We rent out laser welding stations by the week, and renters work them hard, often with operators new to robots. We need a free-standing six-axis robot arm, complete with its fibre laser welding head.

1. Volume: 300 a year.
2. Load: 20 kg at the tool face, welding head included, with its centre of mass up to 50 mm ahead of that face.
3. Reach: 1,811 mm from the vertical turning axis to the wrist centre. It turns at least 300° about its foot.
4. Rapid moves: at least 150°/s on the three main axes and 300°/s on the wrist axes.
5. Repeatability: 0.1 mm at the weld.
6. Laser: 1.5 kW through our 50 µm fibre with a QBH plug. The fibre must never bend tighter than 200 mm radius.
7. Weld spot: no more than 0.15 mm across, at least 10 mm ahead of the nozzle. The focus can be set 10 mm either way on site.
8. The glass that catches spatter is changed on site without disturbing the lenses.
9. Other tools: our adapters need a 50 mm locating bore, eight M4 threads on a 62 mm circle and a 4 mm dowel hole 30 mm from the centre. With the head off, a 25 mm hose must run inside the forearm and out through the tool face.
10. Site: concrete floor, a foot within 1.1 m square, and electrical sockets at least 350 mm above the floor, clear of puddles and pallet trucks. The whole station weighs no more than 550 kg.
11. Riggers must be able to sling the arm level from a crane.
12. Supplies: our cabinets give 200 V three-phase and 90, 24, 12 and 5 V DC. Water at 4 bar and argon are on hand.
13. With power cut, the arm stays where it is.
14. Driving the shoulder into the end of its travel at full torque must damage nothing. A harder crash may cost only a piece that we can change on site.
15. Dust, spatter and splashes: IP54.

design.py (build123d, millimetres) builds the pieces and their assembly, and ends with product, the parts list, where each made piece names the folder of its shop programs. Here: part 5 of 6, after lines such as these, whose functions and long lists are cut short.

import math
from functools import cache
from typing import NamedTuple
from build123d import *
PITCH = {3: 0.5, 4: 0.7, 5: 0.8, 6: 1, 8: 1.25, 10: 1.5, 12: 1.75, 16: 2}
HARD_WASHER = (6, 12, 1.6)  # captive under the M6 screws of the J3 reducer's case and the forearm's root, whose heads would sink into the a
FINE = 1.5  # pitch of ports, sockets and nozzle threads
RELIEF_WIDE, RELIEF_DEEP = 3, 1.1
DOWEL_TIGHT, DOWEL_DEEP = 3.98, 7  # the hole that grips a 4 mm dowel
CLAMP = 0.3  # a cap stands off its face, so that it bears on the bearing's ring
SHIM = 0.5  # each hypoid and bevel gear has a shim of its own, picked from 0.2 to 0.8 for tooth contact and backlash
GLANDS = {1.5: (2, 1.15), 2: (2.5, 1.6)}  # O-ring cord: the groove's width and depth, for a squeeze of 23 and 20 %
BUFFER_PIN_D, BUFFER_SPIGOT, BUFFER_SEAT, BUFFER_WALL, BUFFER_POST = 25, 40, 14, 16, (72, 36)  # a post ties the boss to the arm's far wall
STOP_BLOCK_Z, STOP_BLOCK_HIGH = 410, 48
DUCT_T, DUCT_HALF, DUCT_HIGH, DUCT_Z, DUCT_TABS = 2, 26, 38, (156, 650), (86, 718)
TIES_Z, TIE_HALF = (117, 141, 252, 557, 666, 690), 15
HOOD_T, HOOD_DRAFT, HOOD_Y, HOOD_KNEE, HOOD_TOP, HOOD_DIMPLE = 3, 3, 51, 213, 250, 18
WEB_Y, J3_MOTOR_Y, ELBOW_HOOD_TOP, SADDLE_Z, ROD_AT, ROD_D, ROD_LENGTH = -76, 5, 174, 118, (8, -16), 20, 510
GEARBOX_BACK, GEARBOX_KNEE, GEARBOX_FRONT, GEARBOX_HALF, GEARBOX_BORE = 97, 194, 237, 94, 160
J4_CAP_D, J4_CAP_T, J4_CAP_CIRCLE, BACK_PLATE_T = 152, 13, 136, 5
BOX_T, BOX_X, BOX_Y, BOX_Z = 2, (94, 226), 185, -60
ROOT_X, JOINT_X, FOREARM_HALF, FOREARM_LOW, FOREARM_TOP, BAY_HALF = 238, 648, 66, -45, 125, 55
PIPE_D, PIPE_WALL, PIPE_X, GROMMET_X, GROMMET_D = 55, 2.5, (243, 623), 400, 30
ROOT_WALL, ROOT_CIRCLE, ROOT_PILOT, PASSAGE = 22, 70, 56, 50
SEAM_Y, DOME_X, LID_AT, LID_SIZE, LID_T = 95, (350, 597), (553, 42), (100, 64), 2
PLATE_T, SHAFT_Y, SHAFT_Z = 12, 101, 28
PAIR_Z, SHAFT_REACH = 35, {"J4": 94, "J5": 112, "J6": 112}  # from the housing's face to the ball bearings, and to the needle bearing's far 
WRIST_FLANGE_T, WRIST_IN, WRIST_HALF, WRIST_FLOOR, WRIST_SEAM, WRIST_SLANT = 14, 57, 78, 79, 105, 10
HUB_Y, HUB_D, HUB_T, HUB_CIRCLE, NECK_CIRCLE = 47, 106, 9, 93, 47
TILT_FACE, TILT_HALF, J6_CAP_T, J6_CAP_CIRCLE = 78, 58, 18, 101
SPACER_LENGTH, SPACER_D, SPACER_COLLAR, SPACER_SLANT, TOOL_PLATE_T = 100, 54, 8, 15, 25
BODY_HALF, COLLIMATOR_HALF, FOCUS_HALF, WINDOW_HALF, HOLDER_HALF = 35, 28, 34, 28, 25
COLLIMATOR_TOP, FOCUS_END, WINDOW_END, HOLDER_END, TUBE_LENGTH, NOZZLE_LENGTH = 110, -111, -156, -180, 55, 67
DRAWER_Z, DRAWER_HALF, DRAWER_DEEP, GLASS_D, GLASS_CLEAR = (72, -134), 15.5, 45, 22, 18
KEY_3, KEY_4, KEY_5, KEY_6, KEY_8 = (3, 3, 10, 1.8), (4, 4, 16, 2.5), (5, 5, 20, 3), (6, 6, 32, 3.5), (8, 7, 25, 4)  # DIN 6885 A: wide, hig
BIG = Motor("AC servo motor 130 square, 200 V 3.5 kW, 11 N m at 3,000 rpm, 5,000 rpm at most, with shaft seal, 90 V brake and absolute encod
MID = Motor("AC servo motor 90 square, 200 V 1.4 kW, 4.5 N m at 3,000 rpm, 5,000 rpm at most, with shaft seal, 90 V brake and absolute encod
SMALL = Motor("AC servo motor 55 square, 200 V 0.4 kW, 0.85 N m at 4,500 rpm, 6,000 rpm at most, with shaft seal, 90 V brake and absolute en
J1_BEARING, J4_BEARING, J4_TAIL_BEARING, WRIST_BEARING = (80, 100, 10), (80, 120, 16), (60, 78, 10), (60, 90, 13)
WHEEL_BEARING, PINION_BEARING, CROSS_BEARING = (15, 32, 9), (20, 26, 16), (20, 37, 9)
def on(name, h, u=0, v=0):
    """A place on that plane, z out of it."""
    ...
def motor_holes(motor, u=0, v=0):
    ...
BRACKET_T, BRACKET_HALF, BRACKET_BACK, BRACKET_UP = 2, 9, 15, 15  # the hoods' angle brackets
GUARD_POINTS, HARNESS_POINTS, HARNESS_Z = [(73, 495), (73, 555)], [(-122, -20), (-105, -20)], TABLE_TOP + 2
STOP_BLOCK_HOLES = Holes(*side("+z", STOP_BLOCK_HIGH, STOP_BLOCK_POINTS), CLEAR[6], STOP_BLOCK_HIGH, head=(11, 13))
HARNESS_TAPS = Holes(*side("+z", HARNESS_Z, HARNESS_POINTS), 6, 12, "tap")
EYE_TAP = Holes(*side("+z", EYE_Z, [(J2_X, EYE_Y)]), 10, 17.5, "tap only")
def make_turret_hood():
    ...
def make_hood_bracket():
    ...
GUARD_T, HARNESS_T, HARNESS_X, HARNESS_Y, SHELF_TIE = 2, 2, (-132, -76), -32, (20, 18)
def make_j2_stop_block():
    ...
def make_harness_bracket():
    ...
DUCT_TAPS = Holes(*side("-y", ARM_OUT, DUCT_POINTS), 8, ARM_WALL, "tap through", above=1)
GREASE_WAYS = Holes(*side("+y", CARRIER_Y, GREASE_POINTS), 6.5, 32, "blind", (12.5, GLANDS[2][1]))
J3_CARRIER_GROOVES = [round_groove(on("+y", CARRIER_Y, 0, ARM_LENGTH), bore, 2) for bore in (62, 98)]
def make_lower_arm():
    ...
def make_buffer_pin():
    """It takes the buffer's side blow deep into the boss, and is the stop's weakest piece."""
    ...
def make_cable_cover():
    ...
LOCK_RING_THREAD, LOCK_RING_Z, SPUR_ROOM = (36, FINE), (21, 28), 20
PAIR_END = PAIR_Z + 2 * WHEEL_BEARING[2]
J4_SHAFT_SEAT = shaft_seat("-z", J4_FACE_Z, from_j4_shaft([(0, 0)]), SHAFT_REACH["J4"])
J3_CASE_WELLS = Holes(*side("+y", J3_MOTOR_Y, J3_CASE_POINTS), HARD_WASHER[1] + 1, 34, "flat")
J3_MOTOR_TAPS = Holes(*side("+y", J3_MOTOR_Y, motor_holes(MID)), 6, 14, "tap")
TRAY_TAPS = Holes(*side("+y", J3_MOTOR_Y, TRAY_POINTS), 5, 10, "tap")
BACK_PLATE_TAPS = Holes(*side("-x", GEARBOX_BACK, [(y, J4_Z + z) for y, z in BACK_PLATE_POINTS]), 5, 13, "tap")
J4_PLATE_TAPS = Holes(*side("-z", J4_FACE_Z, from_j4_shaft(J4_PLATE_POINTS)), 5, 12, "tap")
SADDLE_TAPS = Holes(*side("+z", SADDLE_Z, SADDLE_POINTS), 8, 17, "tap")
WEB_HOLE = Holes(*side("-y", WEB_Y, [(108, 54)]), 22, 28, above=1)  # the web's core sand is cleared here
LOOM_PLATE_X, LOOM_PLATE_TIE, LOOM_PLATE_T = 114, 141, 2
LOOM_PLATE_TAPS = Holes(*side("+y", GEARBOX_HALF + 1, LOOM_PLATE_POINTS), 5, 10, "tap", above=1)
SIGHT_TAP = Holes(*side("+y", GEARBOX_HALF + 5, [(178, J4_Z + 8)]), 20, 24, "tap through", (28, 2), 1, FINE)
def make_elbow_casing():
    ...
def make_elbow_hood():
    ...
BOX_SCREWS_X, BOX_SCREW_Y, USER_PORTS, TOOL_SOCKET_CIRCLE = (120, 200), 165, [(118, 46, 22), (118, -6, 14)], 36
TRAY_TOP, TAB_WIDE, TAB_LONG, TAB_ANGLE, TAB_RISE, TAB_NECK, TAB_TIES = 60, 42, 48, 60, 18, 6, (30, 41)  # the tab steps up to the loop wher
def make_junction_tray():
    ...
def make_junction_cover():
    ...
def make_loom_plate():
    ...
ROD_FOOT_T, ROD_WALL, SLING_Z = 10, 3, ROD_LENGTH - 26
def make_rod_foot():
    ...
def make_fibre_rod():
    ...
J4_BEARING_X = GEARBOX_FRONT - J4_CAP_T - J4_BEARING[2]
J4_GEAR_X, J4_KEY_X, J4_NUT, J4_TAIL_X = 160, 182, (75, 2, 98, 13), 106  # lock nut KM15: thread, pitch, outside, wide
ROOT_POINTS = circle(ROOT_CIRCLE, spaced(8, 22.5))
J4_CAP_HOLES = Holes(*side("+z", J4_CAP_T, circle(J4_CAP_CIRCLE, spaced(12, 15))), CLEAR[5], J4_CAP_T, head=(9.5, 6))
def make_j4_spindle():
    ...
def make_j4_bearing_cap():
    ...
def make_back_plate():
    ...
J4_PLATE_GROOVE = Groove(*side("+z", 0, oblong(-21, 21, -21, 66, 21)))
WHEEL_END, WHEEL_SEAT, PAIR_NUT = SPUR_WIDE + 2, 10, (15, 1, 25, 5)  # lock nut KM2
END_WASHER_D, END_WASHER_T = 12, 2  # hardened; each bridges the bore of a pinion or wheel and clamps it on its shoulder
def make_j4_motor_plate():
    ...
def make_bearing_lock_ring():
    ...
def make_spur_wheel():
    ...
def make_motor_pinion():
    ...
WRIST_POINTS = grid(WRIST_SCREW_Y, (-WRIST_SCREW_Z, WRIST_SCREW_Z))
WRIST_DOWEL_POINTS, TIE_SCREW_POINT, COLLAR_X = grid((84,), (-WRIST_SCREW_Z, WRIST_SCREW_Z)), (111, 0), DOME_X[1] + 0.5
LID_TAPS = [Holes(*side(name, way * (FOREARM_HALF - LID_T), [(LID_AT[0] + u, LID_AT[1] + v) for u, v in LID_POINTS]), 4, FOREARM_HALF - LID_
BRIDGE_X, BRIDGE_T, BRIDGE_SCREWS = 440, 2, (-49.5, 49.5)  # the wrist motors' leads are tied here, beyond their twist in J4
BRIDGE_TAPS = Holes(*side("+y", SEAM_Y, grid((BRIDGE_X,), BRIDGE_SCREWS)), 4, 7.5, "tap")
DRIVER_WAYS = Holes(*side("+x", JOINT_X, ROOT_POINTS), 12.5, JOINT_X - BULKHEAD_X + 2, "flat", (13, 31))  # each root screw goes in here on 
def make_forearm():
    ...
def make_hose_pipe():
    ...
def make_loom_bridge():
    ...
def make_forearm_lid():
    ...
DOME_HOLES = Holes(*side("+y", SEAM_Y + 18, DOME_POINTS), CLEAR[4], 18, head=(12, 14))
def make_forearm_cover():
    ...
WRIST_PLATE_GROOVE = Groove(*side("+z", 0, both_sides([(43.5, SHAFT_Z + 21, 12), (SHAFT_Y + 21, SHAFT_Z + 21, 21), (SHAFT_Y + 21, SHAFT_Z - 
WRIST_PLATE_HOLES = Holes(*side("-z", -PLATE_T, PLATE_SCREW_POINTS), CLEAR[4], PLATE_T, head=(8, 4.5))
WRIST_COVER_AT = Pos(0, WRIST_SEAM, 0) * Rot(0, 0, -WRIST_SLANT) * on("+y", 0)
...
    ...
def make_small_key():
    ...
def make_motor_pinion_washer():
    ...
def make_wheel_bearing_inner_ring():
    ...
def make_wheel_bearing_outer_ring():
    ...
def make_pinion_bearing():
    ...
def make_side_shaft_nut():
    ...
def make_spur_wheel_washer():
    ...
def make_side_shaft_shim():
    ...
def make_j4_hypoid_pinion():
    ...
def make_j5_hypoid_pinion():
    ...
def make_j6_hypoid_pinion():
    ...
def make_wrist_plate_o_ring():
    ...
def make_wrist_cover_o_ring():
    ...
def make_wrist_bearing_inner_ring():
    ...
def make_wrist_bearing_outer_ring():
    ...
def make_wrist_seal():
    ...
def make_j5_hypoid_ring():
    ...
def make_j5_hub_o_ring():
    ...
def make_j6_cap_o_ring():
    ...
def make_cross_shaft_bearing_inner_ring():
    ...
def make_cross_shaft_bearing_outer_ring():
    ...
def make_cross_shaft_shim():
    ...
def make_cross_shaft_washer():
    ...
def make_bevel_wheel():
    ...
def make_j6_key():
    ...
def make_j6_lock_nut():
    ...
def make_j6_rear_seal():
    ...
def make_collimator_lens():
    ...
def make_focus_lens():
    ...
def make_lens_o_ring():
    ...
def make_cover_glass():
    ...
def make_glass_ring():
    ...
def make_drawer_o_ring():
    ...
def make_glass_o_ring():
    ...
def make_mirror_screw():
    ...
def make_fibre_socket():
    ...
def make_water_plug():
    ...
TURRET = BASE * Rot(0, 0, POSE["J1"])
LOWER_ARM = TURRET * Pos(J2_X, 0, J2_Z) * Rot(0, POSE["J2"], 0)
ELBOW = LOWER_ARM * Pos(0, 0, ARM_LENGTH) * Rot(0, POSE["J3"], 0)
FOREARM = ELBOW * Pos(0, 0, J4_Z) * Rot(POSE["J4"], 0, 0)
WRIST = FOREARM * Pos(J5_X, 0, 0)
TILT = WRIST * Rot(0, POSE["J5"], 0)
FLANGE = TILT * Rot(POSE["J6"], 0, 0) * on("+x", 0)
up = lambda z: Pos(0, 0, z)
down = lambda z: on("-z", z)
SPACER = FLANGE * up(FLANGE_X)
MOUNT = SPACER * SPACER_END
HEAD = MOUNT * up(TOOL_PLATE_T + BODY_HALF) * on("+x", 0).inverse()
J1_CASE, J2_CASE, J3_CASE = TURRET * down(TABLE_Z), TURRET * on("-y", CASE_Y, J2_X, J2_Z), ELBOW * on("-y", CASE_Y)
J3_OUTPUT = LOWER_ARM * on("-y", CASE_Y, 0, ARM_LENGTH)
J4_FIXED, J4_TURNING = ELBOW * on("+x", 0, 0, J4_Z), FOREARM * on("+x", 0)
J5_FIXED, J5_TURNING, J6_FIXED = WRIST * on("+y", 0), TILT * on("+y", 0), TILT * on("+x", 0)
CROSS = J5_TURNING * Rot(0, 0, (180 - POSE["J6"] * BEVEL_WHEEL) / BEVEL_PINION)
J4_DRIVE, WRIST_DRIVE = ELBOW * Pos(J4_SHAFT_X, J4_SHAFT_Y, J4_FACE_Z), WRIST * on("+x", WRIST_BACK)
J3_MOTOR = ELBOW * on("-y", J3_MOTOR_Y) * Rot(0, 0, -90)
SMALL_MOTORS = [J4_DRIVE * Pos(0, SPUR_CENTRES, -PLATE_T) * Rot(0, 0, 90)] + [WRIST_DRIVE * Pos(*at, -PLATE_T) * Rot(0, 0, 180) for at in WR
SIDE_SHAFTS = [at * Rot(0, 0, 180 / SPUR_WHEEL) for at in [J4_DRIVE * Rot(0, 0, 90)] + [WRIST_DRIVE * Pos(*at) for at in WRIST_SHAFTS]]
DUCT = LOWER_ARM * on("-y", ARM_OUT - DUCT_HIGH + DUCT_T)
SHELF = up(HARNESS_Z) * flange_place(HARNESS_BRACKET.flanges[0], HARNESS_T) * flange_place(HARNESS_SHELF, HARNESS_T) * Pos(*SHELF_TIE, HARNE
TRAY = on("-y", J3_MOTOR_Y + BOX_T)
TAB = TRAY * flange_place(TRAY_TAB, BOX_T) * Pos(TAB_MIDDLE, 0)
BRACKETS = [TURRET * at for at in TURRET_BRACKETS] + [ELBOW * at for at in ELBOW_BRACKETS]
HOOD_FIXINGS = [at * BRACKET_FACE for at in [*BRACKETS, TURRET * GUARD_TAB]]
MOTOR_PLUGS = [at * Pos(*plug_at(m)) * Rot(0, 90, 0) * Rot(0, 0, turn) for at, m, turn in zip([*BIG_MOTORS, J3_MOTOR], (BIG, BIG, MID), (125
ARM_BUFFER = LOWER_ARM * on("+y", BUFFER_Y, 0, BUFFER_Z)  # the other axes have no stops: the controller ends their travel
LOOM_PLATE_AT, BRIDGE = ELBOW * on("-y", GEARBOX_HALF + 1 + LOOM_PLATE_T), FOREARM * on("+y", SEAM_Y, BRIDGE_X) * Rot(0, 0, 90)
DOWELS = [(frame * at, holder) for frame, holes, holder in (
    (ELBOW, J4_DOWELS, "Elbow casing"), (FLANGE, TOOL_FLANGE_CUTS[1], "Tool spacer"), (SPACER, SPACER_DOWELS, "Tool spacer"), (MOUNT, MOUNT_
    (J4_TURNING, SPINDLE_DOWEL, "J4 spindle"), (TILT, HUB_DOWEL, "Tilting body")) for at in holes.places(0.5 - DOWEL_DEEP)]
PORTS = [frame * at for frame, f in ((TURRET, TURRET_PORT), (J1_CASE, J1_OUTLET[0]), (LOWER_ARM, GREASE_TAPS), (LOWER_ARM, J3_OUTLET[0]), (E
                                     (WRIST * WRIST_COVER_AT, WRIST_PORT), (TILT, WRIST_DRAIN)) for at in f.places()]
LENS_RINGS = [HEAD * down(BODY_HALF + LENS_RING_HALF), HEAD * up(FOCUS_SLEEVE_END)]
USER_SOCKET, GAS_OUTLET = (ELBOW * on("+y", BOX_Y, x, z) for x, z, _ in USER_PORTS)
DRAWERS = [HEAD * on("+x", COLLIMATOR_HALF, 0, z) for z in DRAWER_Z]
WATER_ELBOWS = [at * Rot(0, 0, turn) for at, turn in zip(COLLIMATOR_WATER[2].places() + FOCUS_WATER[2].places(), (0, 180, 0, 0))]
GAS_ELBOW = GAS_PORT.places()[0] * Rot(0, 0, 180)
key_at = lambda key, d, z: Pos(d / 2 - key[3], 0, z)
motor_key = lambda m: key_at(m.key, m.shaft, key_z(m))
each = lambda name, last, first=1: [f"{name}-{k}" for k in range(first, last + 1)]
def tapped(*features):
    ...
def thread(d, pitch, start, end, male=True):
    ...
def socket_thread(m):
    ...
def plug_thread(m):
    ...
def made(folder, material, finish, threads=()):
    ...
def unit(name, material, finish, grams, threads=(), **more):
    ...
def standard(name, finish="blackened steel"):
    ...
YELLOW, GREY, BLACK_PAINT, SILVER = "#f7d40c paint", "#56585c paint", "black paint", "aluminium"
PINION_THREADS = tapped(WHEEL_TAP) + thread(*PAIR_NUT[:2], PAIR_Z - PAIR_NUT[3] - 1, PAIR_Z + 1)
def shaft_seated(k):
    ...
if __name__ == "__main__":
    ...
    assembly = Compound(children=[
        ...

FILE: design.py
        TURRET * up(STOP_BLOCK_Z) * make_j2_stop_block(),  # J2 stop block-1
        *[TURRET * up(STOP_BLOCK_Z) * at * cap_screw(6, 45) for at in STOP_BLOCK_HOLES.places()],  # Stop block screw
        TURRET * up(HARNESS_Z) * make_harness_bracket(),  # Harness bracket-1
        *[TURRET * at * cap_screw(6, 12) for at in HARNESS_TAPS.places(HARNESS_T)],  # Harness bracket screw
        *[TURRET * at * make_eye_thread_plug() for at in EYE_TAP.places()],  # Eye thread plug
        TURRET * make_turret_hood(),  # Turret hood-1
        *[at * make_hood_bracket() for at in BRACKETS],  # Hood bracket
        *[at * up(BRACKET_T) * cap_screw(5, 10) for at in BRACKETS],  # Bracket screw
        *[at * up(HOOD_T + 1) * button_screw(5, 10) for at in HOOD_FIXINGS],  # Hood screw
        *[at * up(HOOD_T) * make_hood_washer() for at in HOOD_FIXINGS],  # Hood washer
        *[at * down(-BRACKET_T) * make_bracket_nut() for at in HOOD_FIXINGS],  # Bracket nut
        LOWER_ARM * make_lower_arm(),  # Lower arm-1
        *[at * up(1) * button_screw(8, 10) for at in PORTS],  # Lubricant plug
        *[at * make_sealing_ring() for at in PORTS],  # Sealing ring
        *[LOWER_ARM * at * make_grease_way_o_ring() for at in GREASE_WAYS.places(GROOVE_DEEP / 2)],  # Grease way O-ring
        LOWER_ARM * J3_CARRIER_GROOVES[0].place * make_j3_inner_o_ring(),  # J3 inner O-ring-1
        LOWER_ARM * J3_CARRIER_GROOVES[1].place * make_j3_outer_o_ring(),  # J3 outer O-ring-1
        ARM_BUFFER * make_j2_buffer(),  # J2 buffer-1
        ARM_BUFFER * make_buffer_pin(),  # Buffer pin-1
        ARM_BUFFER * up(BUFFER_SEAT) * cap_screw(12, 70),  # J2 buffer screw-1
        DUCT * make_cable_cover(),  # Cable cover-1
        *[LOWER_ARM * at * make_cover_earth_washer() for at in DUCT_TAPS.places(DUCT_T)],  # Cover earth washer
        *[LOWER_ARM * at * button_screw(8, 10) for at in DUCT_TAPS.places(DUCT_T + COVER_WASHER[2])],  # Cable cover screw
        *[at * make_cable_tie() for at in [DUCT * Pos(0, z) for z in TIES_Z] + [TURRET * SHELF * Rot(0, 180, 0), BRIDGE, LOOM_PLATE_AT * Pos(LOOM_PLATE_X, LOOM_PLATE_TIE)] + [ELBOW * TAB * Pos(0, v) for v in TAB_TIES]],  # Cable tie
        J3_CASE * make_j3_reducer_case(),  # J3 reducer case-1
        J3_OUTPUT * make_j3_reducer_carrier(),  # J3 reducer carrier-1
        J3_MOTOR * make_j3_reducer_input(),  # J3 reducer input-1
        J3_CASE * up(sum(GROOVE_Z) / 2) * make_j3_case_o_ring(),  # J3 case O-ring-1
        J3_MOTOR * up(J3_INPUT) * cap_screw(5, 55),  # J3 input screw-1
        *[J3_OUTPUT * at * cap_screw(8, 70) for at in J3_REDUCER.carrier_holes.places()],  # J3 carrier screw
        *[ELBOW * at * make_j3_case_washer() for at in J3_CASE_WELLS.places(-J3_CASE_WELLS.depth)],  # J3 case washer
        *[ELBOW * at * cap_screw(6, 70) for at in J3_CASE_WELLS.places(HARD_WASHER[2] - J3_CASE_WELLS.depth)],  # J3 case screw
        ELBOW * make_elbow_casing(),  # Elbow casing-1
        J3_MOTOR * make_medium_motor_stator(),  # Medium motor stator-1
        MOTOR_PLUGS[2] * make_medium_motor_plug(),  # Medium motor plug-1
        J3_MOTOR * make_medium_motor_rotor(),  # Medium motor rotor-1
        J3_MOTOR * make_medium_motor_brake(),  # Medium motor brake-1
        J3_MOTOR * make_medium_motor_encoder(),  # Medium motor encoder-1
        J3_MOTOR * make_medium_motor_encoder_board(),  # Medium motor encoder board-1
        J3_MOTOR * up(-GROOVE_DEEP / 2) * make_medium_motor_o_ring(),  # Medium motor O-ring-1
        *[ELBOW * at * cap_screw(6, 20) for at in J3_MOTOR_TAPS.places(MID.flange)],  # Medium motor screw
        J3_MOTOR * motor_key(MID) * make_medium_key(),  # Medium key-1
        ELBOW * make_elbow_hood(),  # Elbow hood-1
        ELBOW * WEB_HOLE.places()[0] * make_core_hole_plug(),  # Core hole plug-1
        LOOM_PLATE_AT * make_loom_plate(),  # Loom plate-1
        *[ELBOW * at * button_screw(5, 10) for at in LOOM_PLATE_TAPS.places(LOOM_PLATE_T)],  # Loom plate screw
        *[ELBOW * at * make_oil_sight_glass() for at in SIGHT_TAP.places()],  # Oil sight glass
        ELBOW * TRAY * make_junction_tray(),  # Junction tray-1
        *[ELBOW * at * cap_screw(5, 10) for at in TRAY_TAPS.places(BOX_T)],  # Tray screw
        *[ELBOW * Pos(x, BOX_SCREW_Y, BOX_Z + 2 * BOX_T) * make_tray_nut() for x in BOX_SCREWS_X],  # Tray nut
        ELBOW * on("-y", BOX_Y) * make_junction_cover(),  # Junction cover-1
        *[ELBOW * on("-z", BOX_Z, x, BOX_SCREW_Y) * button_screw(4, 8) for x in BOX_SCREWS_X],  # Junction cover screw
        USER_SOCKET * make_tool_socket(),  # Tool socket-1
        *[USER_SOCKET * at * button_screw(3, 6) for at in TOOL_SOCKET_TAPS.places(BOX_T)],  # Tool socket screw
        USER_SOCKET * make_tool_socket_cap(),  # Tool socket cap-1
        GAS_OUTLET * make_gas_outlet(),  # Gas outlet-1
        GAS_OUTLET * down(-BOX_T) * make_gas_outlet_nut(),  # Gas outlet nut-1
        ELBOW * up(SADDLE_Z) * make_rod_foot(),  # Rod foot-1
        *[ELBOW * at * cap_screw(8, 25) for at in SADDLE_TAPS.places(ROD_FOOT_T)],  # Rod foot screw
        ELBOW * Pos(*ROD_AT, SADDLE_Z + ROD_FOOT_T) * make_fibre_rod(),  # Fibre rod-1
        ELBOW * Pos(*ROD_AT, SADDLE_Z + ROD_FOOT_T + ROD_LENGTH) * make_rod_cap(),  # Rod cap-1
        J4_TURNING * make_j4_spindle(),  # J4 spindle-1
        J4_FIXED * up(J4_BEARING_X) * make_j4_bearing_inner_ring(),  # J4 bearing inner ring-1
        J4_FIXED * up(J4_BEARING_X) * make_j4_bearing_outer_ring(),  # J4 bearing outer ring-1
        J4_FIXED * up(GEARBOX_FRONT - J4_CAP_T) * make_j4_bearing_cap(),  # J4 bearing cap-1
        *[J4_FIXED * up(GEARBOX_FRONT - J4_CAP_T) * at * cap_screw(5, 16) for at in J4_CAP_HOLES.places()],  # J4 cap screw
        J4_FIXED * up(GEARBOX_FRONT - J4_CAP_T - GROOVE_DEEP / 2) * make_j4_cap_o_ring(),  # J4 cap O-ring-1
        J4_FIXED * up(GEARBOX_BACK + GROOVE_DEEP / 2) * make_back_plate_o_ring(),  # Back plate O-ring-1
        J4_DRIVE * J4_PLATE_GROOVE.place * make_j4_plate_o_ring(),  # J4 plate O-ring-1
        J4_FIXED * down(GEARBOX_FRONT) * make_j4_seal(),  # J4 seal-1
        J4_TURNING * make_j4_hypoid_ring(),  # J4 hypoid ring-1
        J4_TURNING * up(J4_BEARING_X - SHIM) * make_j4_ring_shim(),  # J4 ring shim-1
        J4_TURNING * key_at(KEY_8, J4_BEARING[0], J4_KEY_X) * make_j4_key(),  # J4 key-1
        J4_TURNING * up(J4_GEAR_X) * make_j4_lock_nut(),  # J4 lock nut-1
        J4_FIXED * up(J4_TAIL_X) * make_j4_tail_bearing_inner_ring(),  # J4 tail bearing inner ring-1
        J4_FIXED * up(J4_TAIL_X) * make_j4_tail_bearing_outer_ring(),  # J4 tail bearing outer ring-1
        J4_FIXED * up(GEARBOX_BACK) * make_back_plate(),  # Back plate-1
        *[ELBOW * at * button_screw(5, 16) for at in BACK_PLATE_TAPS.places(BACK_PLATE_T)],  # Back plate screw
        J4_DRIVE * make_j4_motor_plate(),  # J4 motor plate-1
        *[ELBOW * at * cap_screw(5, 20) for at in J4_PLATE_TAPS.places(PLATE_T)],  # J4 plate screw
        *[at * make_dowel() for at, _ in DOWELS],  # Dowel
        *[WRIST * at * make_wrist_dowel() for at in WRIST_DOWELS.places(0.5 - DOWEL_DEEP)],  # Wrist dowel
        *[at * make_small_motor_stator() for at in SMALL_MOTORS],  # Small motor stator
        *[at * make_small_motor_rotor() for at in SMALL_MOTORS],  # Small motor rotor
        *[at * make_small_motor_brake() for at in SMALL_MOTORS],  # Small motor brake
        *[at * make_small_motor_encoder() for at in SMALL_MOTORS],  # Small motor encoder
        *[at * make_small_motor_encoder_board() for at in SMALL_MOTORS],  # Small motor encoder board
        *[at * up(-GROOVE_DEEP / 2) * make_small_motor_o_ring() for at in SMALL_MOTORS],  # Small motor O-ring
        *[at * Pos(*p) * down(-SMALL.flange) * cap_screw(4, 12) for at in SMALL_MOTORS for p in motor_holes(SMALL)],  # Small motor screw
        *[at * make_small_key() for at in [m * motor_key(SMALL) for m in SMALL_MOTORS] + [s * key_at(KEY_3, WHEEL_SEAT, WHEEL_END / 2) for s in SIDE_SHAFTS]],  # Small key
        *[at * up(SMALL.collar) * make_motor_pinion() for at in SMALL_MOTORS],  # Motor pinion
        *[at * up(SMALL.reach + 1) * make_motor_pinion_washer() for at in SMALL_MOTORS],  # Motor pinion washer
        *[at * up(SMALL.reach + 1 + END_WASHER_T) * cap_screw(3, 8) for at in SMALL_MOTORS],  # Motor pinion screw
        *[at * make_spur_wheel() for at in SIDE_SHAFTS],  # Spur wheel
        *[at * down(0) * make_spur_wheel_washer() for at in SIDE_SHAFTS],  # Spur wheel washer
        *[at * down(-END_WASHER_T) * button_screw(4, 10) for at in SIDE_SHAFTS],  # Spur wheel screw
        *[at * up(z) * make_wheel_bearing_inner_ring() for at in SIDE_SHAFTS for z in (PAIR_Z, PAIR_Z + WHEEL_BEARING[2])],  # Wheel bearing inner ring
        *[at * up(z) * make_wheel_bearing_outer_ring() for at in SIDE_SHAFTS for z in (PAIR_Z, PAIR_Z + WHEEL_BEARING[2])],  # Wheel bearing outer ring
        *[at * up(reach - PINION_BEARING[2]) * make_pinion_bearing() for at, reach in zip(SIDE_SHAFTS, SHAFT_REACH.values())],  # Pinion bearing
        *[at * up(PAIR_Z) * make_side_shaft_nut() for at in SIDE_SHAFTS],  # Side shaft nut
        *[at * make_bearing_lock_ring() for at in SIDE_SHAFTS],  # Bearing lock ring
        *[at * up(PAIR_END) * make_side_shaft_shim() for at in SIDE_SHAFTS],  # Side shaft shim
        SIDE_SHAFTS[0] * make_j4_hypoid_pinion(),  # J4 hypoid pinion-1
        SIDE_SHAFTS[1] * make_j5_hypoid_pinion(),  # J5 hypoid pinion-1
        SIDE_SHAFTS[2] * make_j6_hypoid_pinion(),  # J6 hypoid pinion-1
        FOREARM * make_forearm(),  # Forearm-1
        *[FOREARM * on("+x", ROOT_X + ROOT_WALL, *at) * make_forearm_washer() for at in ROOT_POINTS],  # Forearm washer
        *[FOREARM * on("+x", ROOT_X + ROOT_WALL + HARD_WASHER[2], *at) * cap_screw(6, 35) for at in ROOT_POINTS],  # Forearm screw
        *[FOREARM * at * make_driver_way_cap() for at in DRIVER_WAYS.places()[1:-1]],  # Driver way cap
        J4_TURNING * make_hose_pipe(),  # Hose pipe-1
        FOREARM * on("+y", PIPE_D / 2, GROMMET_X) * make_lead_grommet(),  # Lead grommet-1
        *[FOREARM * on(name, way * (FOREARM_HALF - LID_T), *LID_AT) * make_forearm_lid() for name, way in (("+z", 1), ("-z", -1))],  # Forearm lid
        *[FOREARM * at * button_screw(4, 8) for taps in LID_TAPS for at in taps.places(LID_T)],  # Lid screw
        BRIDGE * make_loom_bridge(),  # Loom bridge-1
        *[FOREARM * at * button_screw(4, 8) for at in BRIDGE_TAPS.places(BRIDGE_T)],  # Loom bridge screw
        WRIST_DRIVE * WRIST_PLATE_GROOVE.place * make_wrist_plate_o_ring(),  # Wrist plate O-ring-1
        WRIST * WRIST_COVER_AT * WRIST_COVER_GROOVE.place * make_wrist_cover_o_ring(),  # Wrist cover O-ring-1
        FOREARM * make_forearm_cover(),  # Forearm cover-1
        *[FOREARM * at * cap_screw(4, 12) for at in DOME_HOLES.places()],  # Forearm cover screw
        WRIST_DRIVE * make_wrist_motor_plate(),  # Wrist motor plate-1
        WRIST * make_wrist_housing(),  # Wrist housing-1
        *[WRIST_DRIVE * Pos(*at, WRIST_FLANGE_T) * cap_screw(5, 40) for at in WRIST_POINTS],  # Wrist screw
        FOREARM * on("-x", COLLAR_X, *TIE_SCREW_POINT) * cap_screw(6, 80),  # Wrist tie screw-1
        *[WRIST_DRIVE * at * cap_screw(4, 16) for at in WRIST_PLATE_HOLES.places()],  # Wrist plate screw
        WRIST * WRIST_COVER_AT * make_wrist_cover(),  # Wrist cover-1
        *[WRIST * WRIST_COVER_AT * at * cap_screw(4, 12) for at in WRIST_COVER_HOLES.places()],  # Wrist cover screw
        *[at * make_wrist_bearing_inner_ring() for at in (J5_FIXED * up(NECK_Y), J6_FIXED * up(J6_BEARING_X))],  # Wrist bearing inner ring
        *[at * make_wrist_bearing_outer_ring() for at in (J5_FIXED * up(NECK_Y), J6_FIXED * up(J6_BEARING_X))],  # Wrist bearing outer ring
        *[at * make_wrist_seal() for at in (J5_FIXED * up(J5_SEAL_Y), J6_FIXED * down(TILT_FACE + J6_CAP_T - 0.5))],  # Wrist seal
        J5_FIXED * up(WRIST_FLOOR) * make_j5_retainer(),  # J5 retainer-1
        *[WRIST * at * button_screw(4, 10) for at in RETAINER_TAPS.places(CLAMP + RETAINER_T)],  # Retainer screw
        J5_TURNING * make_j5_hub(),  # J5 hub-1
        *[J5_TURNING * at * cap_screw(5, 12) for at in HUB_HOLES.places()],  # J5 hub screw
        J5_TURNING * make_j5_hypoid_ring(),  # J5 hypoid ring-1
        *[J5_TURNING * at * cap_screw(5, 12) for at in J5_RING_HOLES.places()],  # J5 ring screw
        *[at * make_wrist_gear_shim() for at in (J5_TURNING * up(WRIST_FLOOR), FLANGE * up(J6_BEARING_X - SHIM))],  # Wrist gear shim
        TILT * make_tilting_body(),  # Tilting body-1
        TILT * HUB_GROOVE.place * make_j5_hub_o_ring(),  # J5 hub O-ring-1
        J6_FIXED * up(TILT_FACE + GLANDS[1.5][1] / 2) * make_j6_cap_o_ring(),  # J6 cap O-ring-1
        CROSS * make_bevel_pinion_shaft(),  # Bevel pinion shaft-1
        *[J5_TURNING * up(y) * make_cross_shaft_bearing_inner_ring() for y in (HUB_Y, NECK_TOP - CROSS_BEARING[2])],  # Cross shaft bearing inner ring
        *[J5_TURNING * up(y) * make_cross_shaft_bearing_outer_ring() for y in (HUB_Y, NECK_TOP - CROSS_BEARING[2])],  # Cross shaft bearing outer ring
        *[J5_TURNING * up(y) * make_cross_shaft_shim() for y in (HUB_Y - SHIM, NECK_TOP)],  # Cross shaft shim
        J5_TURNING * make_cross_shaft_spacer(),  # Cross shaft spacer-1
        CROSS * make_j6_hypoid_ring(),  # J6 hypoid ring-1
        J5_TURNING * up(J6_RING_TOP) * make_cross_shaft_washer(),  # Cross shaft washer-1
        J5_TURNING * up(J6_RING_TOP + 4) * cap_screw(6, 16),  # Cross shaft screw-1
        FLANGE * make_tool_flange(),  # Tool flange-1
        FLANGE * make_bevel_wheel(),  # Bevel wheel-1

        FLANGE * key_at(KEY_4, WRIST_BEARING[0], J6_KEY_X) * make_j6_key(),  # J6 key-1
        FLANGE * up(J6_GEAR_X) * make_j6_lock_nut(),  # J6 lock nut-1
        J6_FIXED * up(J6_SEAL_X) * make_j6_rear_seal(),  # J6 rear seal-1
        J6_FIXED * up(TILT_FACE) * make_j6_bearing_cap(),  # J6 bearing cap-1
        *[J6_FIXED * up(TILT_FACE) * at * cap_screw(4, 20) for at in J6_CAP_HOLES.places()],  # J6 cap screw
        SPACER * make_tool_spacer(),  # Tool spacer-1
        *[SPACER * Pos(*at, SPACER_COLLAR) * cap_screw(4, 16) for at in TOOL_POINTS],  # Spacer screw
        MOUNT * make_tool_plate(),  # Tool plate-1
        *[MOUNT * at * cap_screw(6, 30) for at in PLATE_HOLES.places()],  # Tool plate screw
        *[HEAD * at * cap_screw(4, 70) for at in MOUNT_HOLES.places()],  # Head mount screw
        HEAD * make_head_body(),  # Head body-1
        HEAD * make_collimator_block(),  # Collimator block-1
        HEAD * make_focus_block(),  # Focus block-1
        HEAD * make_window_block(),  # Window block-1
        HEAD * make_nozzle_holder(),  # Nozzle holder-1
        *[HEAD * at * cap_screw(4, 30) for at in COLLIMATOR_WELLS.places(-COLLIMATOR_WELLS.depth)],  # Collimator screw
        *[HEAD * at * cap_screw(4, 70) for at in FOCUS_WELLS.places(-FOCUS_WELLS.depth)],  # Focus block screw
        *[HEAD * at * cap_screw(4, 70) for at in NOSE_HOLES.places()],  # Nose screw
        LENS_RINGS[0] * up(-LENS_CUSHION) * make_collimator_lens(),  # Collimator lens-1
        LENS_RINGS[1] * up(-LENS_CUSHION) * make_focus_lens(),  # Focus lens-1
        *[at * up(-LENS_CUSHION / 2) * make_lens_o_ring() for at in LENS_RINGS],  # Lens O-ring
        HEAD * up(BODY_HALF) * make_lens_ring(),  # Lens ring-1
        HEAD * up(-BODY_HALF) * make_focus_sleeve(),  # Focus sleeve-1
        *[at * make_glass_drawer() for at in DRAWERS],  # Glass drawer
        *[at * p * button_screw(3, 8) for at in DRAWERS for p in DRAWER_HOLES.places()],  # Drawer screw
        *[HEAD * up(z + GLASS_Z) * make_cover_glass() for z in DRAWER_Z],  # Cover glass
        *[HEAD * up(z + GLASS_RING_Z - LENS_CUSHION / 2) * make_glass_o_ring() for z in DRAWER_Z],  # Glass O-ring
        *[HEAD * up(z + GLASS_RING_Z) * make_glass_ring() for z in DRAWER_Z],  # Glass ring
        *[at * DRAWER_GLAND.place * make_drawer_o_ring() for at in DRAWERS],  # Drawer O-ring
        HEAD * make_viewing_mirror(),  # Viewing mirror-1
        HEAD * on("-y", -MIRROR_R - 16) * make_mirror_screw(),  # Mirror screw-1
        HEAD * on("-y", -BODY_HALF) * make_head_side_cover(),  # Head side cover-1
        HEAD * on("-y", -FOCUS_HALF, 0, COOLER_Z) * make_focus_side_cover(),  # Focus side cover-1
        *[HEAD * at * button_screw(3, 8) for taps in (SIDE_COVER_TAPS, COOLER_TAPS) for at in taps.places(SIDE_COVER_T)],  # Side cover screw
        HEAD * up(COLLIMATOR_TOP) * make_fibre_socket(),  # Fibre socket-1
        HEAD * up(COLLIMATOR_TOP) * make_focus_lock_ring(),  # Focus lock ring-1
        HEAD * up(HOLDER_END) * make_nozzle_tube(),  # Nozzle tube-1
        HEAD * up(HOLDER_END - TUBE_LENGTH) * make_nozzle(),  # Nozzle-1
        HEAD * PORT_CAP_TAP.places()[0] * make_port_cap(),  # Port cap-1
        HEAD * on("+x", BODY_HALF) * make_weld_camera(),  # Weld camera-1
        *[HEAD * on("+x", BODY_HALF) * at * cap_screw(4, 16) for at in CAMERA_HOLES.places()],  # Camera screw
        *[HEAD * at * make_push_in_elbow() for at in WATER_ELBOWS + [GAS_ELBOW]],  # Push-in elbow
        *[HEAD * at * make_water_plug() for f in COLLIMATOR_WATER[3:] + FOCUS_WATER[3:] for at in f.places()],  # Water plug
    ])

    product = {
        "name": "Six-axis laser welding arm",
        "yearly": 300,
        "pieces": {
            "Floor plate": made("floor_plate", "mild steel S235", "steel"),
            "Floor anchor": unit("wedge anchor M16 with nut and washer", "steel", "zinc steel", 150),
            "Pedestal foot": made("pedestal_foot", "mild steel S235", BLACK_PAINT),
            "Pedestal column": made("pedestal_column", "mild steel S235", BLACK_PAINT),
            "Gusset": made("gusset", "mild steel S235", BLACK_PAINT),
            "Pedestal top": made("pedestal_top", "mild steel S235", BLACK_PAINT),
            "Base dowel": standard("ISO2338 8x24", "steel"),
            "Bolt washer": standard("ISO7089 M16"),
            "Pedestal bolt": standard("ISO4762 M16x35"),
            "Base": made("base", "cast iron", GREY),
            "Base bolt": standard("ISO4762 M16x60"),
            "Base nut": standard("ISO4032 M16"),
            "Connector panel": made("connector_panel", "mild steel S235", GREY),
            "Panel screw": standard("ISO4762 M5x16"),
            "Harness socket": unit("keyed modular panel connector, size 24 B, 500 V: 6 poles of 70 A, 4 of 40 A, 24 of 10 A, earth by its frame", "aluminium A380", "grey paint", 380),
            "Signal socket": unit("keyed circular flange connector, shell 22, 55 poles of 5 A", "aluminium A380", "grey paint", 60),
            "Socket screw": standard("ISO4762 M4x10"),
            "Battery box": unit("panel battery box for four D cells, 6 V, with 0.5 A fuse", "ABS", "black plastic", 70),
            "Backup cell": unit("alkaline D cell LR20 1.5 V", "steel", "steel", 140),
            "Battery lid": unit("lid of the panel battery box", "ABS", "black plastic", 25),
            "Battery box screw": standard("ISO4762 M4x8"),
            "Battery lid screw": standard("ISO4762 M4x12"),
            "Hose union": unit("bulkhead union M10 x 1 with barbed tail, for gas", "brass C360", "chrome", 45, thread(10, 1, 0, -8)),
            "Earth lug": unit("bare ring terminal 6 mm2, M5", "copper, tinned", "tin", 1.5),
            "Earth washer": unit("toothed lock washer DIN 6798 A 5.3", "spring steel", "zinc steel", 0.3),
            "Earth screw": standard("ISO4762 M5x10", "zinc steel"),
            "Cable tube": made("cable_tube", "steel C45", "blackened steel"),
            "Base loom clamp": made("base_loom_clamp", "steel DC01", "zinc steel"),
            "Turret loom clamp": made("turret_loom_clamp", "steel DC01", "zinc steel"),
            "Loom clamp screw": standard("ISO4762 M5x10"),
            "Heavy cable tie": unit("cable tie 7.6 x 250, 530 N", "PA6", "black plastic", 3.5, flexible=True),
            "Cable tube screw": standard("ISO4762 M4x16"),
            "Cable tube bush": unit("nylon cable bush for a 52 mm bore", "PA6", "white plastic", 6),
            "Cable tube O-ring": standard("ORING 62x2", "black rubber"),
            "J1 carrier O-ring": standard("ORING 106x2", "black rubber"),
            "J1 reducer case": unit("hollow cycloidal reducer 30:1, 980 N m, with main bearings", "steel", "blackened steel", 9000, tapped(J1_OUTLET[0])),
            "J1 reducer carrier": unit("hollow cycloidal reducer 30:1, 980 N m, with main bearings", "steel", "blackened steel", 9500, tapped(J1_REDUCER.carrier_holes)),
            "J1 case O-ring": standard("ORING 196.5x2", "black rubber"),
            "J1 reducer input": unit("hollow cycloidal reducer 30:1, 980 N m, with main bearings", "steel", "steel", 1900, tapped(SLEEVE_TAPS)),
            "J1 case screw": standard("ISO4762 M10x60"),
            "J1 carrier screw": standard("ISO4762 M12x40"),
            "Centre gear": made("centre_gear", "alloy steel 42CrMo4", "steel"),
            "Centre gear screw": standard("ISO4762 M6x20"),
            "J1 bearing inner ring": unit("thin section ball bearing 6816, 80 x 100 x 10", "steel", "steel", 68),
            "J1 bearing outer ring": unit("thin section ball bearing 6816, 80 x 100 x 10", "steel", "steel", 82),
            "Tube seal": unit("radial shaft seal 60 x 80 x 8 NBR", "rubber NBR", "black rubber", 30),
            "Turret": made("turret", "ductile iron", YELLOW),
            "Large motor stator": unit(BIG.name, "steel", BLACK_PAINT, 0.6 * BIG.grams, socket_thread(BIG)),
            "Large motor plug": unit("keyed angled plug, shell 22 (1 3/8-18 UNEF), 500 V: 4 poles of 57 A, 2 of 13 A", "aluminium A380", "grey paint", 170, plug_thread(BIG)),
            "Large motor rotor": unit(BIG.name, "steel", "steel", 0.24 * BIG.grams, tapped(shaft_tap(BIG))),
            "Large motor brake": unit(BIG.name, "steel", BLACK_PAINT, 0.14 * BIG.grams),
            "Large motor encoder": unit(BIG.name, "PBT-GF30", "#c0281e plastic", 0.02 * BIG.grams),
            "Large motor encoder board": unit(BIG.name, "phenolic laminate", "#1d6b3a plastic", BIG.side ** 2 / 1200),
            "Large motor O-ring": standard("ORING 112x2", "black rubber"),
            "Large motor screw": standard("ISO4762 M8x25"),
            "Large motor key": unit("parallel key DIN 6885 A 6 x 6 x 32", "steel", "steel", 8.5),
            "J1 pinion": made("j1_pinion", "alloy steel 42CrMo4", "steel"),
            "J1 pinion washer": unit("shaft end washer 8.4 x 30 x 5", "steel", "steel", 25),
            "J1 pinion screw": standard("ISO7380 M8x20"),
            "J2 reducer case": unit("cycloidal reducer 151:1, 1,320 N m, with main bearings", "steel", "blackened steel", 4600),
            "J2 reducer carrier": unit("cycloidal reducer 151:1, 1,320 N m, with main bearings", "steel", "blackened steel", 8200, tapped(J2_REDUCER.carrier_holes)),
            "J2 reducer input": unit("cycloidal reducer 151:1, 1,320 N m, with main bearings", "steel", "steel", 430),
            "J2 case O-ring": standard("ORING 182.5x2", "black rubber"),
            "J2 input screw": standard("ISO4762 M8x60"),
            "J2 case screw": standard("ISO4762 M8x20"),
            "J2 carrier screw": standard("ISO4762 M10x60"),
            "Motor guard": made("motor_guard", "steel DC01", YELLOW),
            "Guard screw": standard("ISO4762 M4x10"),
            "J2 stop block": made("j2_stop_block", "steel C45", "blackened steel"),
            "Stop block screw": standard("ISO4762 M6x45"),
            "Harness bracket": made("harness_bracket", "steel DC01", YELLOW),
            "Harness bracket screw": standard("ISO4762 M6x12"),
            "Eye thread plug": standard("ISO4026 M10x16"),
            "Turret hood": made("turret_hood", "ABS", YELLOW),
            "Hood bracket": made("hood_bracket", "steel DC01", "zinc steel"),
            "Bracket screw": standard("ISO4762 M5x10"),
            "Hood screw": standard("ISO7380 M5x10"),
            "Hood washer": unit("captive rubber washer 5 x 10 x 1", "rubber EPDM", "black rubber", 0.1),
            "Bracket nut": standard("CLINCH M5", "zinc steel"),
            "Lower arm": made("lower_arm", "ductile iron", YELLOW),
            "Lubricant plug": standard("ISO7380 M8x10"),
            "Sealing ring": unit("flat sealing ring DIN 7603 8 x 12 x 1, copper, for M8", "copper", "copper", 0.5),
            "Grease way O-ring": standard("ORING 8x2", "black rubber"),
            "J3 inner O-ring": standard("ORING 62x2", "black rubber"),
            "J3 outer O-ring": standard("ORING 98x2", "black rubber"),
            "J2 buffer": unit("hollow rubber buffer 54 x 30, 90 Shore A", "rubber NBR", "black rubber", 65),
            "Buffer pin": made("buffer_pin", "mild steel S235", "blackened steel"),
            "J2 buffer screw": standard("ISO4762 M12x70"),
            "Cable cover": made("cable_cover", "steel DC01", YELLOW),
            "Cover earth washer": unit("toothed lock washer DIN 6798 A 8.4", "spring steel", "blackened steel", 0.7),
            "Cable cover screw": standard("ISO7380 M8x10"),
            "Cable tie": unit("cable tie 4.8 x 200", "PA6", "black plastic", 1.2, flexible=True),
            "J3 reducer case": unit("cycloidal reducer 141:1, 500 N m, with main bearings", "steel", "blackened steel", 2350, tapped(J3_REDUCER.case_holes)),
            "J3 reducer carrier": unit("cycloidal reducer 141:1, 500 N m, with main bearings", "steel", "blackened steel", 3900),
            "J3 reducer input": unit("cycloidal reducer 141:1, 500 N m, with main bearings", "steel", "steel", 240),
            "J3 case O-ring": standard("ORING 128.5x2", "black rubber"),
            "J3 input screw": standard("ISO4762 M5x55"),
            "J3 carrier screw": standard("ISO4762 M8x70"),
            "J3 case washer": unit("captive washer ISO 10673, 6 x 12 x 1.6, hardened to 300 HV", "steel", "blackened steel", 1),
            "J3 case screw": standard("ISO4762 M6x70"),
            "Elbow casing": made("elbow_casing", "aluminium A356", YELLOW, tapped(J4_SHAFT_SEAT[1])),
            "Medium motor stator": unit(MID.name, "steel", BLACK_PAINT, 0.6 * MID.grams, socket_thread(MID)),
            "Medium motor plug": unit("keyed angled plug M23 x 1, 630 V: 6 poles of 30 A", "zinc", "chrome", 130, plug_thread(MID)),
            "Medium motor rotor": unit(MID.name, "steel", "steel", 0.24 * MID.grams, tapped(shaft_tap(MID))),
            "Medium motor brake": unit(MID.name, "steel", BLACK_PAINT, 0.14 * MID.grams),
            "Medium motor encoder": unit(MID.name, "PBT-GF30", "#c0281e plastic", 0.02 * MID.grams),
            "Medium motor encoder board": unit(MID.name, "phenolic laminate", "#1d6b3a plastic", MID.side ** 2 / 1200),
            "Medium motor O-ring": standard("ORING 82x2", "black rubber"),
            "Medium motor screw": standard("ISO4762 M6x20"),
            "Medium key": unit("parallel key DIN 6885 A 5 x 5 x 20", "steel", "steel", 3.7),
            "Elbow hood": made("elbow_hood", "ABS", YELLOW),
            "Core hole plug": unit("ribbed rubber blanking plug for a 22 mm hole", "rubber NBR", "black rubber", 13),
            "Loom plate": made("loom_plate", "steel DC01", BLACK_PAINT),
            "Loom plate screw": standard("ISO7380 M5x10"),
            "Oil sight glass": unit("oil sight glass M20 x 1.5 with its seal", "aluminium 6061-T6", SILVER, 18, thread(20, FINE, 0, -10)),
            "Junction tray": made("junction_tray", "steel DC01", YELLOW),
            "Tray screw": standard("ISO4762 M5x10"),
            "Tray nut": standard("CLINCH M4", "zinc steel"),
            "Junction cover": made("junction_cover", "steel DC01", YELLOW),
            "Junction cover screw": standard("ISO7380 M4x8"),
            "Tool socket": unit("keyed circular flange connector M22 x 1, 8 poles", "zinc", SILVER, 55, thread(22, 1, 12, 2) + tapped(TOOL_SOCKET_TAPS)),
            "Tool socket screw": standard("ISO7380 M3x6"),
            "Tool socket cap": unit("screw-on dust cap M22 x 1", "PA6", "#e9e2cf plastic", 7, thread(22, 1, 3, 12, False)),
            "Gas outlet": unit("push-in bulkhead union M14 x 1, 6 mm tube", "brass C360", "chrome", 25, thread(14, 1, 0, -12)),
            "Gas outlet nut": unit("panel nut M14 x 1", "brass C360", "chrome", 5, thread(14, 1, 0, 4, False)),
            "Rod foot": made("rod_foot", "mild steel S235", "zinc steel"),
            "Rod foot screw": standard("ISO4762 M8x25"),
            "Fibre rod": made("fibre_rod", "structural steel S355", "zinc steel"),
            "Rod cap": unit("soft cap over tube dia. 20", "TPE", "black plastic", 4),
            "J4 spindle": made("j4_spindle", "alloy steel 42CrMo4", "steel"),
            "J4 bearing inner ring": unit("crossed roller bearing 80 x 120 x 16", "steel", "steel", 315),
            "J4 bearing outer ring": unit("crossed roller bearing 80 x 120 x 16", "steel", "steel", 385),
            "J4 bearing cap": made("j4_bearing_cap", "aluminium 6061-T6", YELLOW),
            "J4 cap screw": standard("ISO4762 M5x16"),
            "J4 cap O-ring": standard("ORING 120x2", "black rubber"),
            "Back plate O-ring": standard("ORING 160x2", "black rubber"),
            "J4 plate O-ring": unit("O-ring 69 x 1.5 NBR", "rubber NBR", "black rubber", 0.5),
            "J4 seal": unit("radial shaft seal 90 x 110 x 8 NBR", "rubber NBR", "black rubber", 45),
            "J4 hypoid ring": unit("J4 hypoid reducer set 45:1, lapped ring and pinion", "steel", "steel", 2050),
            "J4 ring shim": unit("peelable shim ring 80 x 92, steel, in layers of 0.05", "steel", "steel", 6.3),
            "J4 key": unit("parallel key DIN 6885 A 8 x 7 x 25", "steel", "steel", 10.4),
            "J4 lock nut": unit("lock nut KM15, M75 x 2", "steel", "steel", 310, thread(*J4_NUT[:2], 0, -J4_NUT[3], False)),
            "J4 tail bearing inner ring": unit("thin section ball bearing 6812, 60 x 78 x 10", "steel", "steel", 47),
            "J4 tail bearing outer ring": unit("thin section ball bearing 6812, 60 x 78 x 10", "steel", "steel", 58),
            "Back plate": made("back_plate", "aluminium 6061-T6", "black anodised aluminium"),
            "Back plate screw": standard("ISO7380 M5x16"),
            "J4 motor plate": made("j4_motor_plate", "aluminium 6061-T6", SILVER),
            "J4 plate screw": standard("ISO4762 M5x20"),
            "Dowel": standard("ISO2338 4x12", "steel"),
            "Wrist dowel": standard("ISO2338 4x24", "steel"),
            "Small motor stator": unit(SMALL.name, "steel", BLACK_PAINT, 0.6 * SMALL.grams),
            "Small motor rotor": unit(SMALL.name, "steel", "steel", 0.24 * SMALL.grams, tapped(shaft_tap(SMALL))),
            "Small motor brake": unit(SMALL.name, "steel", BLACK_PAINT, 0.14 * SMALL.grams),
            "Small motor encoder": unit(SMALL.name, "PBT-GF30", "#c0281e plastic", 0.02 * SMALL.grams),
            "Small motor encoder board": unit(SMALL.name, "phenolic laminate", "#1d6b3a plastic", SMALL.side ** 2 / 1200),
            "Small motor O-ring": standard("ORING 42x2", "black rubber"),
            "Small motor screw": standard("ISO4762 M4x12"),
            "Small key": unit("parallel key DIN 6885 A 3 x 3 x 10", "steel", "steel", 0.7),
            "Motor pinion": made("motor_pinion", "case-hardening steel 16MnCr5", "steel"),
            "Motor pinion washer": unit("shaft end washer 3.2 x 12 x 2, hardened to 45 HRC", "steel", "steel", 1.6),
            "Motor pinion screw": standard("ISO4762 M3x8"),
            "Spur wheel": made("spur_wheel", "case-hardening steel 16MnCr5", "steel"),
            "Spur wheel washer": unit("shaft end washer 4.3 x 12 x 2, hardened to 45 HRC", "steel", "steel", 1.5),
            "Spur wheel screw": standard("ISO7380 M4x10"),
            "Wheel bearing inner ring": unit("angular contact ball bearing 7002 B, 15 x 32 x 9, 40 degrees, matched back to back", "steel", "steel", 13),
            "Wheel bearing outer ring": unit("angular contact ball bearing 7002 B, 15 x 32 x 9, 40 degrees, matched back to back", "steel", "steel", 17),
            "Pinion bearing": unit("drawn cup needle bearing HK2016, 20 x 26 x 16", "steel", "steel", 19),
            "Side shaft nut": unit("lock nut KM2, M15 x 1", "steel", "steel", 10, thread(*PAIR_NUT[:2], 0, -PAIR_NUT[3], False)),
            "Bearing lock ring": made("bearing_lock_ring", "steel C45", "blackened steel", thread(*LOCK_RING_THREAD, *LOCK_RING_Z)),
            "Side shaft shim": unit("peelable shim ring 27 x 32, steel, in layers of 0.05", "steel", "steel", 0.9),
            "J4 hypoid pinion": unit("J4 hypoid reducer set 45:1, lapped ring and pinion", "steel", "steel", 240, PINION_THREADS),
            "J5 hypoid pinion": unit("J5 hypoid reducer set 45:1, lapped ring and pinion", "steel", "steel", 255, PINION_THREADS),
            "J6 hypoid pinion": unit("J6 hypoid reducer set 30:1, lapped ring and pinion", "steel", "steel", 260, PINION_THREADS),
            "Forearm": made("forearm", "aluminium A356", YELLOW),
            "Forearm washer": unit("captive washer ISO 10673, 6 x 12 x 1.6, hardened to 300 HV", "steel", "blackened steel", 1),
            "Forearm screw": standard("ISO4762 M6x35"),
            "Driver way cap": unit("end cap seal 13 x 4 NBR", "rubber NBR", "black rubber", 0.6),
            "Hose pipe": made("hose_pipe", "aluminium 6061-T6", "black anodised aluminium"),
            "Lead grommet": unit("split cable grommet for a 30 mm hole", "rubber NBR", "black rubber", 5),
            "Forearm lid": made("forearm_lid", "aluminium 5052-H32", YELLOW),
            "Lid screw": standard("ISO7380 M4x8"),
            "Loom bridge": made("loom_bridge", "steel DC01", "zinc steel"),
            "Loom bridge screw": standard("ISO7380 M4x8"),
            "Wrist plate O-ring": unit("O-ring 113 x 1.5 NBR", "rubber NBR", "black rubber", 0.7),
            "Wrist cover O-ring": standard("ORING 134x1.5", "black rubber"),
            "Forearm cover": made("forearm_cover", "aluminium A356", YELLOW),
            "Forearm cover screw": standard("ISO4762 M4x12"),
            "Wrist motor plate": made("wrist_motor_plate", "aluminium 6061-T6", YELLOW),
            "Wrist housing": made("wrist_housing", "aluminium A356", YELLOW, tapped(WRIST_SHAFT_SEATS[1])),
            "Wrist screw": standard("ISO4762 M5x40"),
            "Wrist tie screw": standard("ISO4762 M6x80"),
            "Wrist plate screw": standard("ISO4762 M4x16"),
            "Wrist cover": made("wrist_cover", "aluminium A356", YELLOW),
            "Wrist cover screw": standard("ISO4762 M4x12"),
            "Wrist bearing inner ring": unit("crossed roller bearing 60 x 90 x 13", "steel", "steel", 135),
            "Wrist bearing outer ring": unit("crossed roller bearing 60 x 90 x 13", "steel", "steel", 165),
            "Wrist seal": unit("radial shaft seal 70 x 85 x 7 NBR", "rubber NBR", "black rubber", 25),
            "J5 retainer": made("j5_retainer", "mild steel S235", "blackened steel"),
            "Retainer screw": standard("ISO7380 M4x10"),
            "J5 hub": made("j5_hub", "alloy steel 42CrMo4", "steel"),
            "J5 hub screw": standard("ISO4762 M5x12"),
            "J5 hypoid ring": unit("J5 hypoid reducer set 45:1, lapped ring and pinion", "steel", "steel", 520),
            "J5 ring screw": standard("ISO4762 M5x12"),
            "Wrist gear shim": unit("peelable shim ring 60 x 70, steel, in layers of 0.05", "steel", "steel", 4),
            "Tilting body": made("tilting_body", "aluminium A356", YELLOW),
            "J5 hub O-ring": standard("ORING 82x1.5", "black rubber"),
            "J6 cap O-ring": standard("ORING 90x1.5", "black rubber"),
            "Bevel pinion shaft": unit("bevel gear set 39:42, module 2, case hardened and lapped", "steel", "steel", 370, tapped(CROSS_TAP)),
            "Cross shaft bearing inner ring": unit("angular contact ball bearing 7904, 20 x 37 x 9, open", "steel", "steel", 16),
            "Cross shaft bearing outer ring": unit("angular contact ball bearing 7904, 20 x 37 x 9, open", "steel", "steel", 20),
            "Cross shaft shim": unit("shim ring 20 x 28 x 0.5, steel, DIN 988", "steel", "steel", 1.2),
            "Cross shaft spacer": made("cross_shaft_spacer", "steel C45", "steel"),
            "J6 hypoid ring": unit("J6 hypoid reducer set 30:1, lapped ring and pinion", "steel", "steel", 310),
            "Cross shaft washer": unit("shaft end washer 6.4 x 28 x 4", "steel", "steel", 18),
            "Cross shaft screw": standard("ISO4762 M6x16"),
            "Tool flange": made("tool_flange", "alloy steel 42CrMo4", "blackened steel"),
            "Bevel wheel": unit("bevel gear set 39:42, module 2, case hardened and lapped", "steel", "steel", 360),
            "J6 key": unit("parallel key DIN 6885 A 4 x 4 x 16", "steel", "steel", 1.9),
            "J6 lock nut": unit("slotted ring nut M58 x 1.5", "steel", "steel", 40, thread(*J6_NUT[:2], 0, -J6_NUT[3], False)),
            "J6 rear seal": unit("radial shaft seal 55 x 63 x 5 NBR", "rubber NBR", "black rubber", 8),
            "J6 bearing cap": made("j6_bearing_cap", "steel C45", "blackened steel"),
            "J6 cap screw": standard("ISO4762 M4x20"),
            "Tool spacer": made("tool_spacer", "aluminium 6061-T6", SILVER),
            "Spacer screw": standard("ISO4762 M4x16", "zinc steel"),
            "Tool plate": made("tool_plate", "aluminium 6061-T6", SILVER),
            "Tool plate screw": standard("ISO4762 M6x30"),
            "Head mount screw": standard("ISO4762 M4x70"),
            "Head body": made("head_body", "aluminium 6061-T6", SILVER),
            "Collimator block": made("collimator_block", "aluminium 6061-T6", SILVER),
            "Focus block": made("focus_block", "aluminium 6061-T6", SILVER, tapped(PORT_CAP_TAP)),
            "Window block": made("window_block", "aluminium 6061-T6", SILVER),
            "Nozzle holder": made("nozzle_holder", "aluminium 6061-T6", SILVER, tapped(NOZZLE_HOLDER_CUTS[0])),
            "Collimator screw": standard("ISO4762 M4x30"),
            "Focus block screw": standard("ISO4762 M4x70"),
            "Nose screw": standard("ISO4762 M4x70"),
            "Collimator lens": unit("aspheric fused silica lens 30 mm, f 100 mm, coated for 1,070 nm", "glass", "clear", 7),
            "Focus lens": unit("aspheric fused silica lens 30 mm, f 250 mm, coated for 1,070 nm", "glass", "clear", 7),
            "Lens O-ring": standard("ORING 27x1.5", "black rubber"),
            "Lens ring": made("lens_ring", "aluminium 6061-T6", "black anodised aluminium"),
            "Focus sleeve": made("focus_sleeve", "aluminium 6061-T6", "black anodised aluminium"),
            "Glass drawer": made("glass_drawer", "aluminium 6061-T6", "#6fb860 anodised aluminium", tapped(GLASS_TAP)),
            "Drawer screw": standard("ISO7380 M3x8", "zinc steel"),
            "Cover glass": unit("fused silica cover glass 22 x 2", "glass", "clear", 2),
            "Glass O-ring": standard("ORING 19x1.5", "black rubber"),
            "Glass ring": unit("slotted retaining ring for optics, M24 x 1", "aluminium 6061-T6", "black anodised aluminium", 2.1, thread(*GLASS_THREAD, 0, GLASS_RING_T)),
            "Drawer O-ring": unit("O-ring 24 x 1.5 NBR", "rubber NBR", "black rubber", 0.2),
            "Viewing mirror": unit("dichroic mirror at 45 degrees in a 30 mm mount", "glass", "clear", 24),
            "Mirror screw": standard("ISO4026 M5x16"),
            "Head side cover": made("head_side_cover", "aluminium 5052-H32", SILVER),
            "Focus side cover": made("focus_side_cover", "aluminium 5052-H32", "#6b6663 anodised aluminium"),
            "Side cover screw": standard("ISO7380 M3x8"),
            "Fibre socket": unit("QBH fibre receiver M24 x 1.5 with the fibre's water-cooled plug, for two 6 mm tubes", "stainless steel 304", "chrome", 520, thread(SOCKET_THREAD, FINE, QBH_SHOULDER, -SOCKET_STUB)),
            "Focus lock ring": made("focus_lock_ring", "aluminium 6061-T6", SILVER, tapped(FOCUS_RING_CUTS[0])),
            "Nozzle tube": made("nozzle_tube", "aluminium 6061-T6", SILVER, thread(TUBE_THREAD, FINE, 12, RELIEF_WIDE) + tapped(*NOZZLE_TUBE_CUTS)),
            "Nozzle": made("nozzle", "copper", "copper", thread(NOZZLE_THREAD, FINE, NOZZLE_STUB, RELIEF_WIDE)),
            "Port cap": made("port_cap", "aluminium 6061-T6", SILVER, thread(NOZZLE_THREAD, FINE, -8, -RELIEF_WIDE)),
            "Weld camera": unit("weld monitoring camera 12 V 2 W", "aluminium 6061-T6", BLACK_PAINT, 110),
            "Camera screw": standard("ISO4762 M4x16"),
            "Push-in elbow": unit("push-in elbow M5, 6 mm tube, swivelling, 10 bar, all metal", "brass C360", "chrome", 16, thread(5, PITCH[5], 0, -4)),
            "Water plug": standard("ISO4026 M5x5", "stainless steel"),
        },
        "bodies": {
            "base": ["Floor plate-1", *each("Floor anchor", 12), "Pedestal foot-1", "Pedestal column-1", *each("Gusset", 8), "Pedestal top-1", *each("Base dowel", 2), *each("Bolt washer", 8),
                *each("Pedestal bolt", 4), "Base-1", *each("Base bolt", 4), *each("Base nut", 4), "Connector panel-1", *each("Panel screw", 4), "Harness socket-1",
                "Signal socket-1", *each("Socket screw", 8), "Battery box-1", *each("Backup cell", 4), "Battery lid-1", *each("Battery box screw", 2), *each("Battery lid screw", 2),
                "Hose union-1", *each("Earth lug", 2), *each("Earth washer", 2), *each("Earth screw", 2), "Cable tube-1", *each("Cable tube bush", 2), *each("Cable tube screw", 4), "Cable tube O-ring-1",
                "J1 carrier O-ring-1", "J1 reducer carrier-1", *each("J1 carrier screw", 9), "Base loom clamp-1", *each("Loom clamp screw", 2), *each("Heavy cable tie", 2)],
            "turret": ["J1 reducer case-1", "J1 case O-ring-1", *each("J1 case screw", 11), "J1 bearing outer ring-1", "Tube seal-1", "Turret-1",
                *each("Large motor stator", 2), *each("Large motor brake", 2), *each("Large motor encoder", 2), *each("Large motor encoder board", 2),
                *each("Large motor O-ring", 2), *each("Large motor screw", 8), "J2 reducer case-1", "J2 case O-ring-1", *each("J2 case screw", 16), "Motor guard-1",
                *each("Guard screw", 2), "Harness bracket-1", *each("Harness bracket screw", 2), "Eye thread plug-1", "Turret hood-1", *each("Hood bracket", 3),
                *each("Bracket screw", 3), *each("Hood screw", 3), *each("Hood washer", 3), *each("Bracket nut", 3), *each("Lubricant plug", 2), *each("Sealing ring", 2),
                "Cable tie-7", "Hood screw-7", "Hood washer-7", "Bracket nut-7", "Turret loom clamp-1", *each("Loom clamp screw", 4, 3), *each("Heavy cable tie", 4, 3),
                "J2 stop block-1", *each("Stop block screw", 2), *each("Large motor plug", 2)],
            "centre gear": ["J1 reducer input-1", "Centre gear-1", *each("Centre gear screw", 6), "J1 bearing inner ring-1"],

            "elbow": ["Tube seal-2", *each("Hood bracket", 6, 4), *each("Bracket screw", 6, 4), *each("Hood screw", 6, 4), *each("Hood washer", 6, 4),
                *each("Bracket nut", 6, 4), *each("Lubricant plug", 8, 6), *each("Sealing ring", 8, 6), *each("Cable tie", 11, 9), "J3 reducer case-1", "J3 case O-ring-1",
                *each("J3 case washer", 12), *each("J3 case screw", 12), "Elbow casing-1", "Medium motor stator-1", "Medium motor brake-1", "Medium motor encoder-1", "Medium motor encoder board-1",
                "Medium motor O-ring-1", *each("Medium motor screw", 4), "Elbow hood-1", "Core hole plug-1", "Loom plate-1", *each("Loom plate screw", 2), "Oil sight glass-1",
                "Junction tray-1", *each("Tray screw", 2), *each("Tray nut", 2), "Junction cover-1", *each("Junction cover screw", 2), "Tool socket-1", "Medium motor plug-1",
                *each("Tool socket screw", 4), "Tool socket cap-1", "Gas outlet-1", "Gas outlet nut-1", "Rod foot-1", *each("Rod foot screw", 2), "Fibre rod-1", "Rod cap-1", "J4 bearing outer ring-1",
                "J4 bearing cap-1", *each("J4 cap screw", 12), "J4 cap O-ring-1", "Back plate O-ring-1", "J4 plate O-ring-1", "J4 seal-1", "J4 tail bearing outer ring-1",
                "Back plate-1", *each("Back plate screw", 6), "J4 motor plate-1", *each("J4 plate screw", 4), *each("Dowel", 2), "Small motor stator-1",
                "Small motor brake-1", "Small motor encoder-1", "Small motor encoder board-1", "Small motor O-ring-1", *each("Small motor screw", 4),
                *shaft_seated(1)],
            "J1 rotor": ["Large motor rotor-1", "Large motor key-1", "J1 pinion-1", "J1 pinion washer-1", "J1 pinion screw-1"],
            "J2 rotor": ["Large motor rotor-2", "Large motor key-2", "J2 reducer input-1", "J2 input screw-1"],
            "lower arm": ["J2 reducer carrier-1", *each("J2 carrier screw", 15), "Lower arm-1", *each("Lubricant plug", 5, 3), *each("Sealing ring", 5, 3),
                *each("Grease way O-ring", 2), "J3 inner O-ring-1", "J3 outer O-ring-1", "J2 buffer-1", "Buffer pin-1", "J2 buffer screw-1", "Cable cover-1",
                *each("Cable cover screw", 4), *each("Cable tie", 6), "J3 reducer carrier-1", *each("J3 carrier screw", 12), *each("Cover earth washer", 4), "Earth lug-3", "Earth washer-3", "Earth screw-3"],
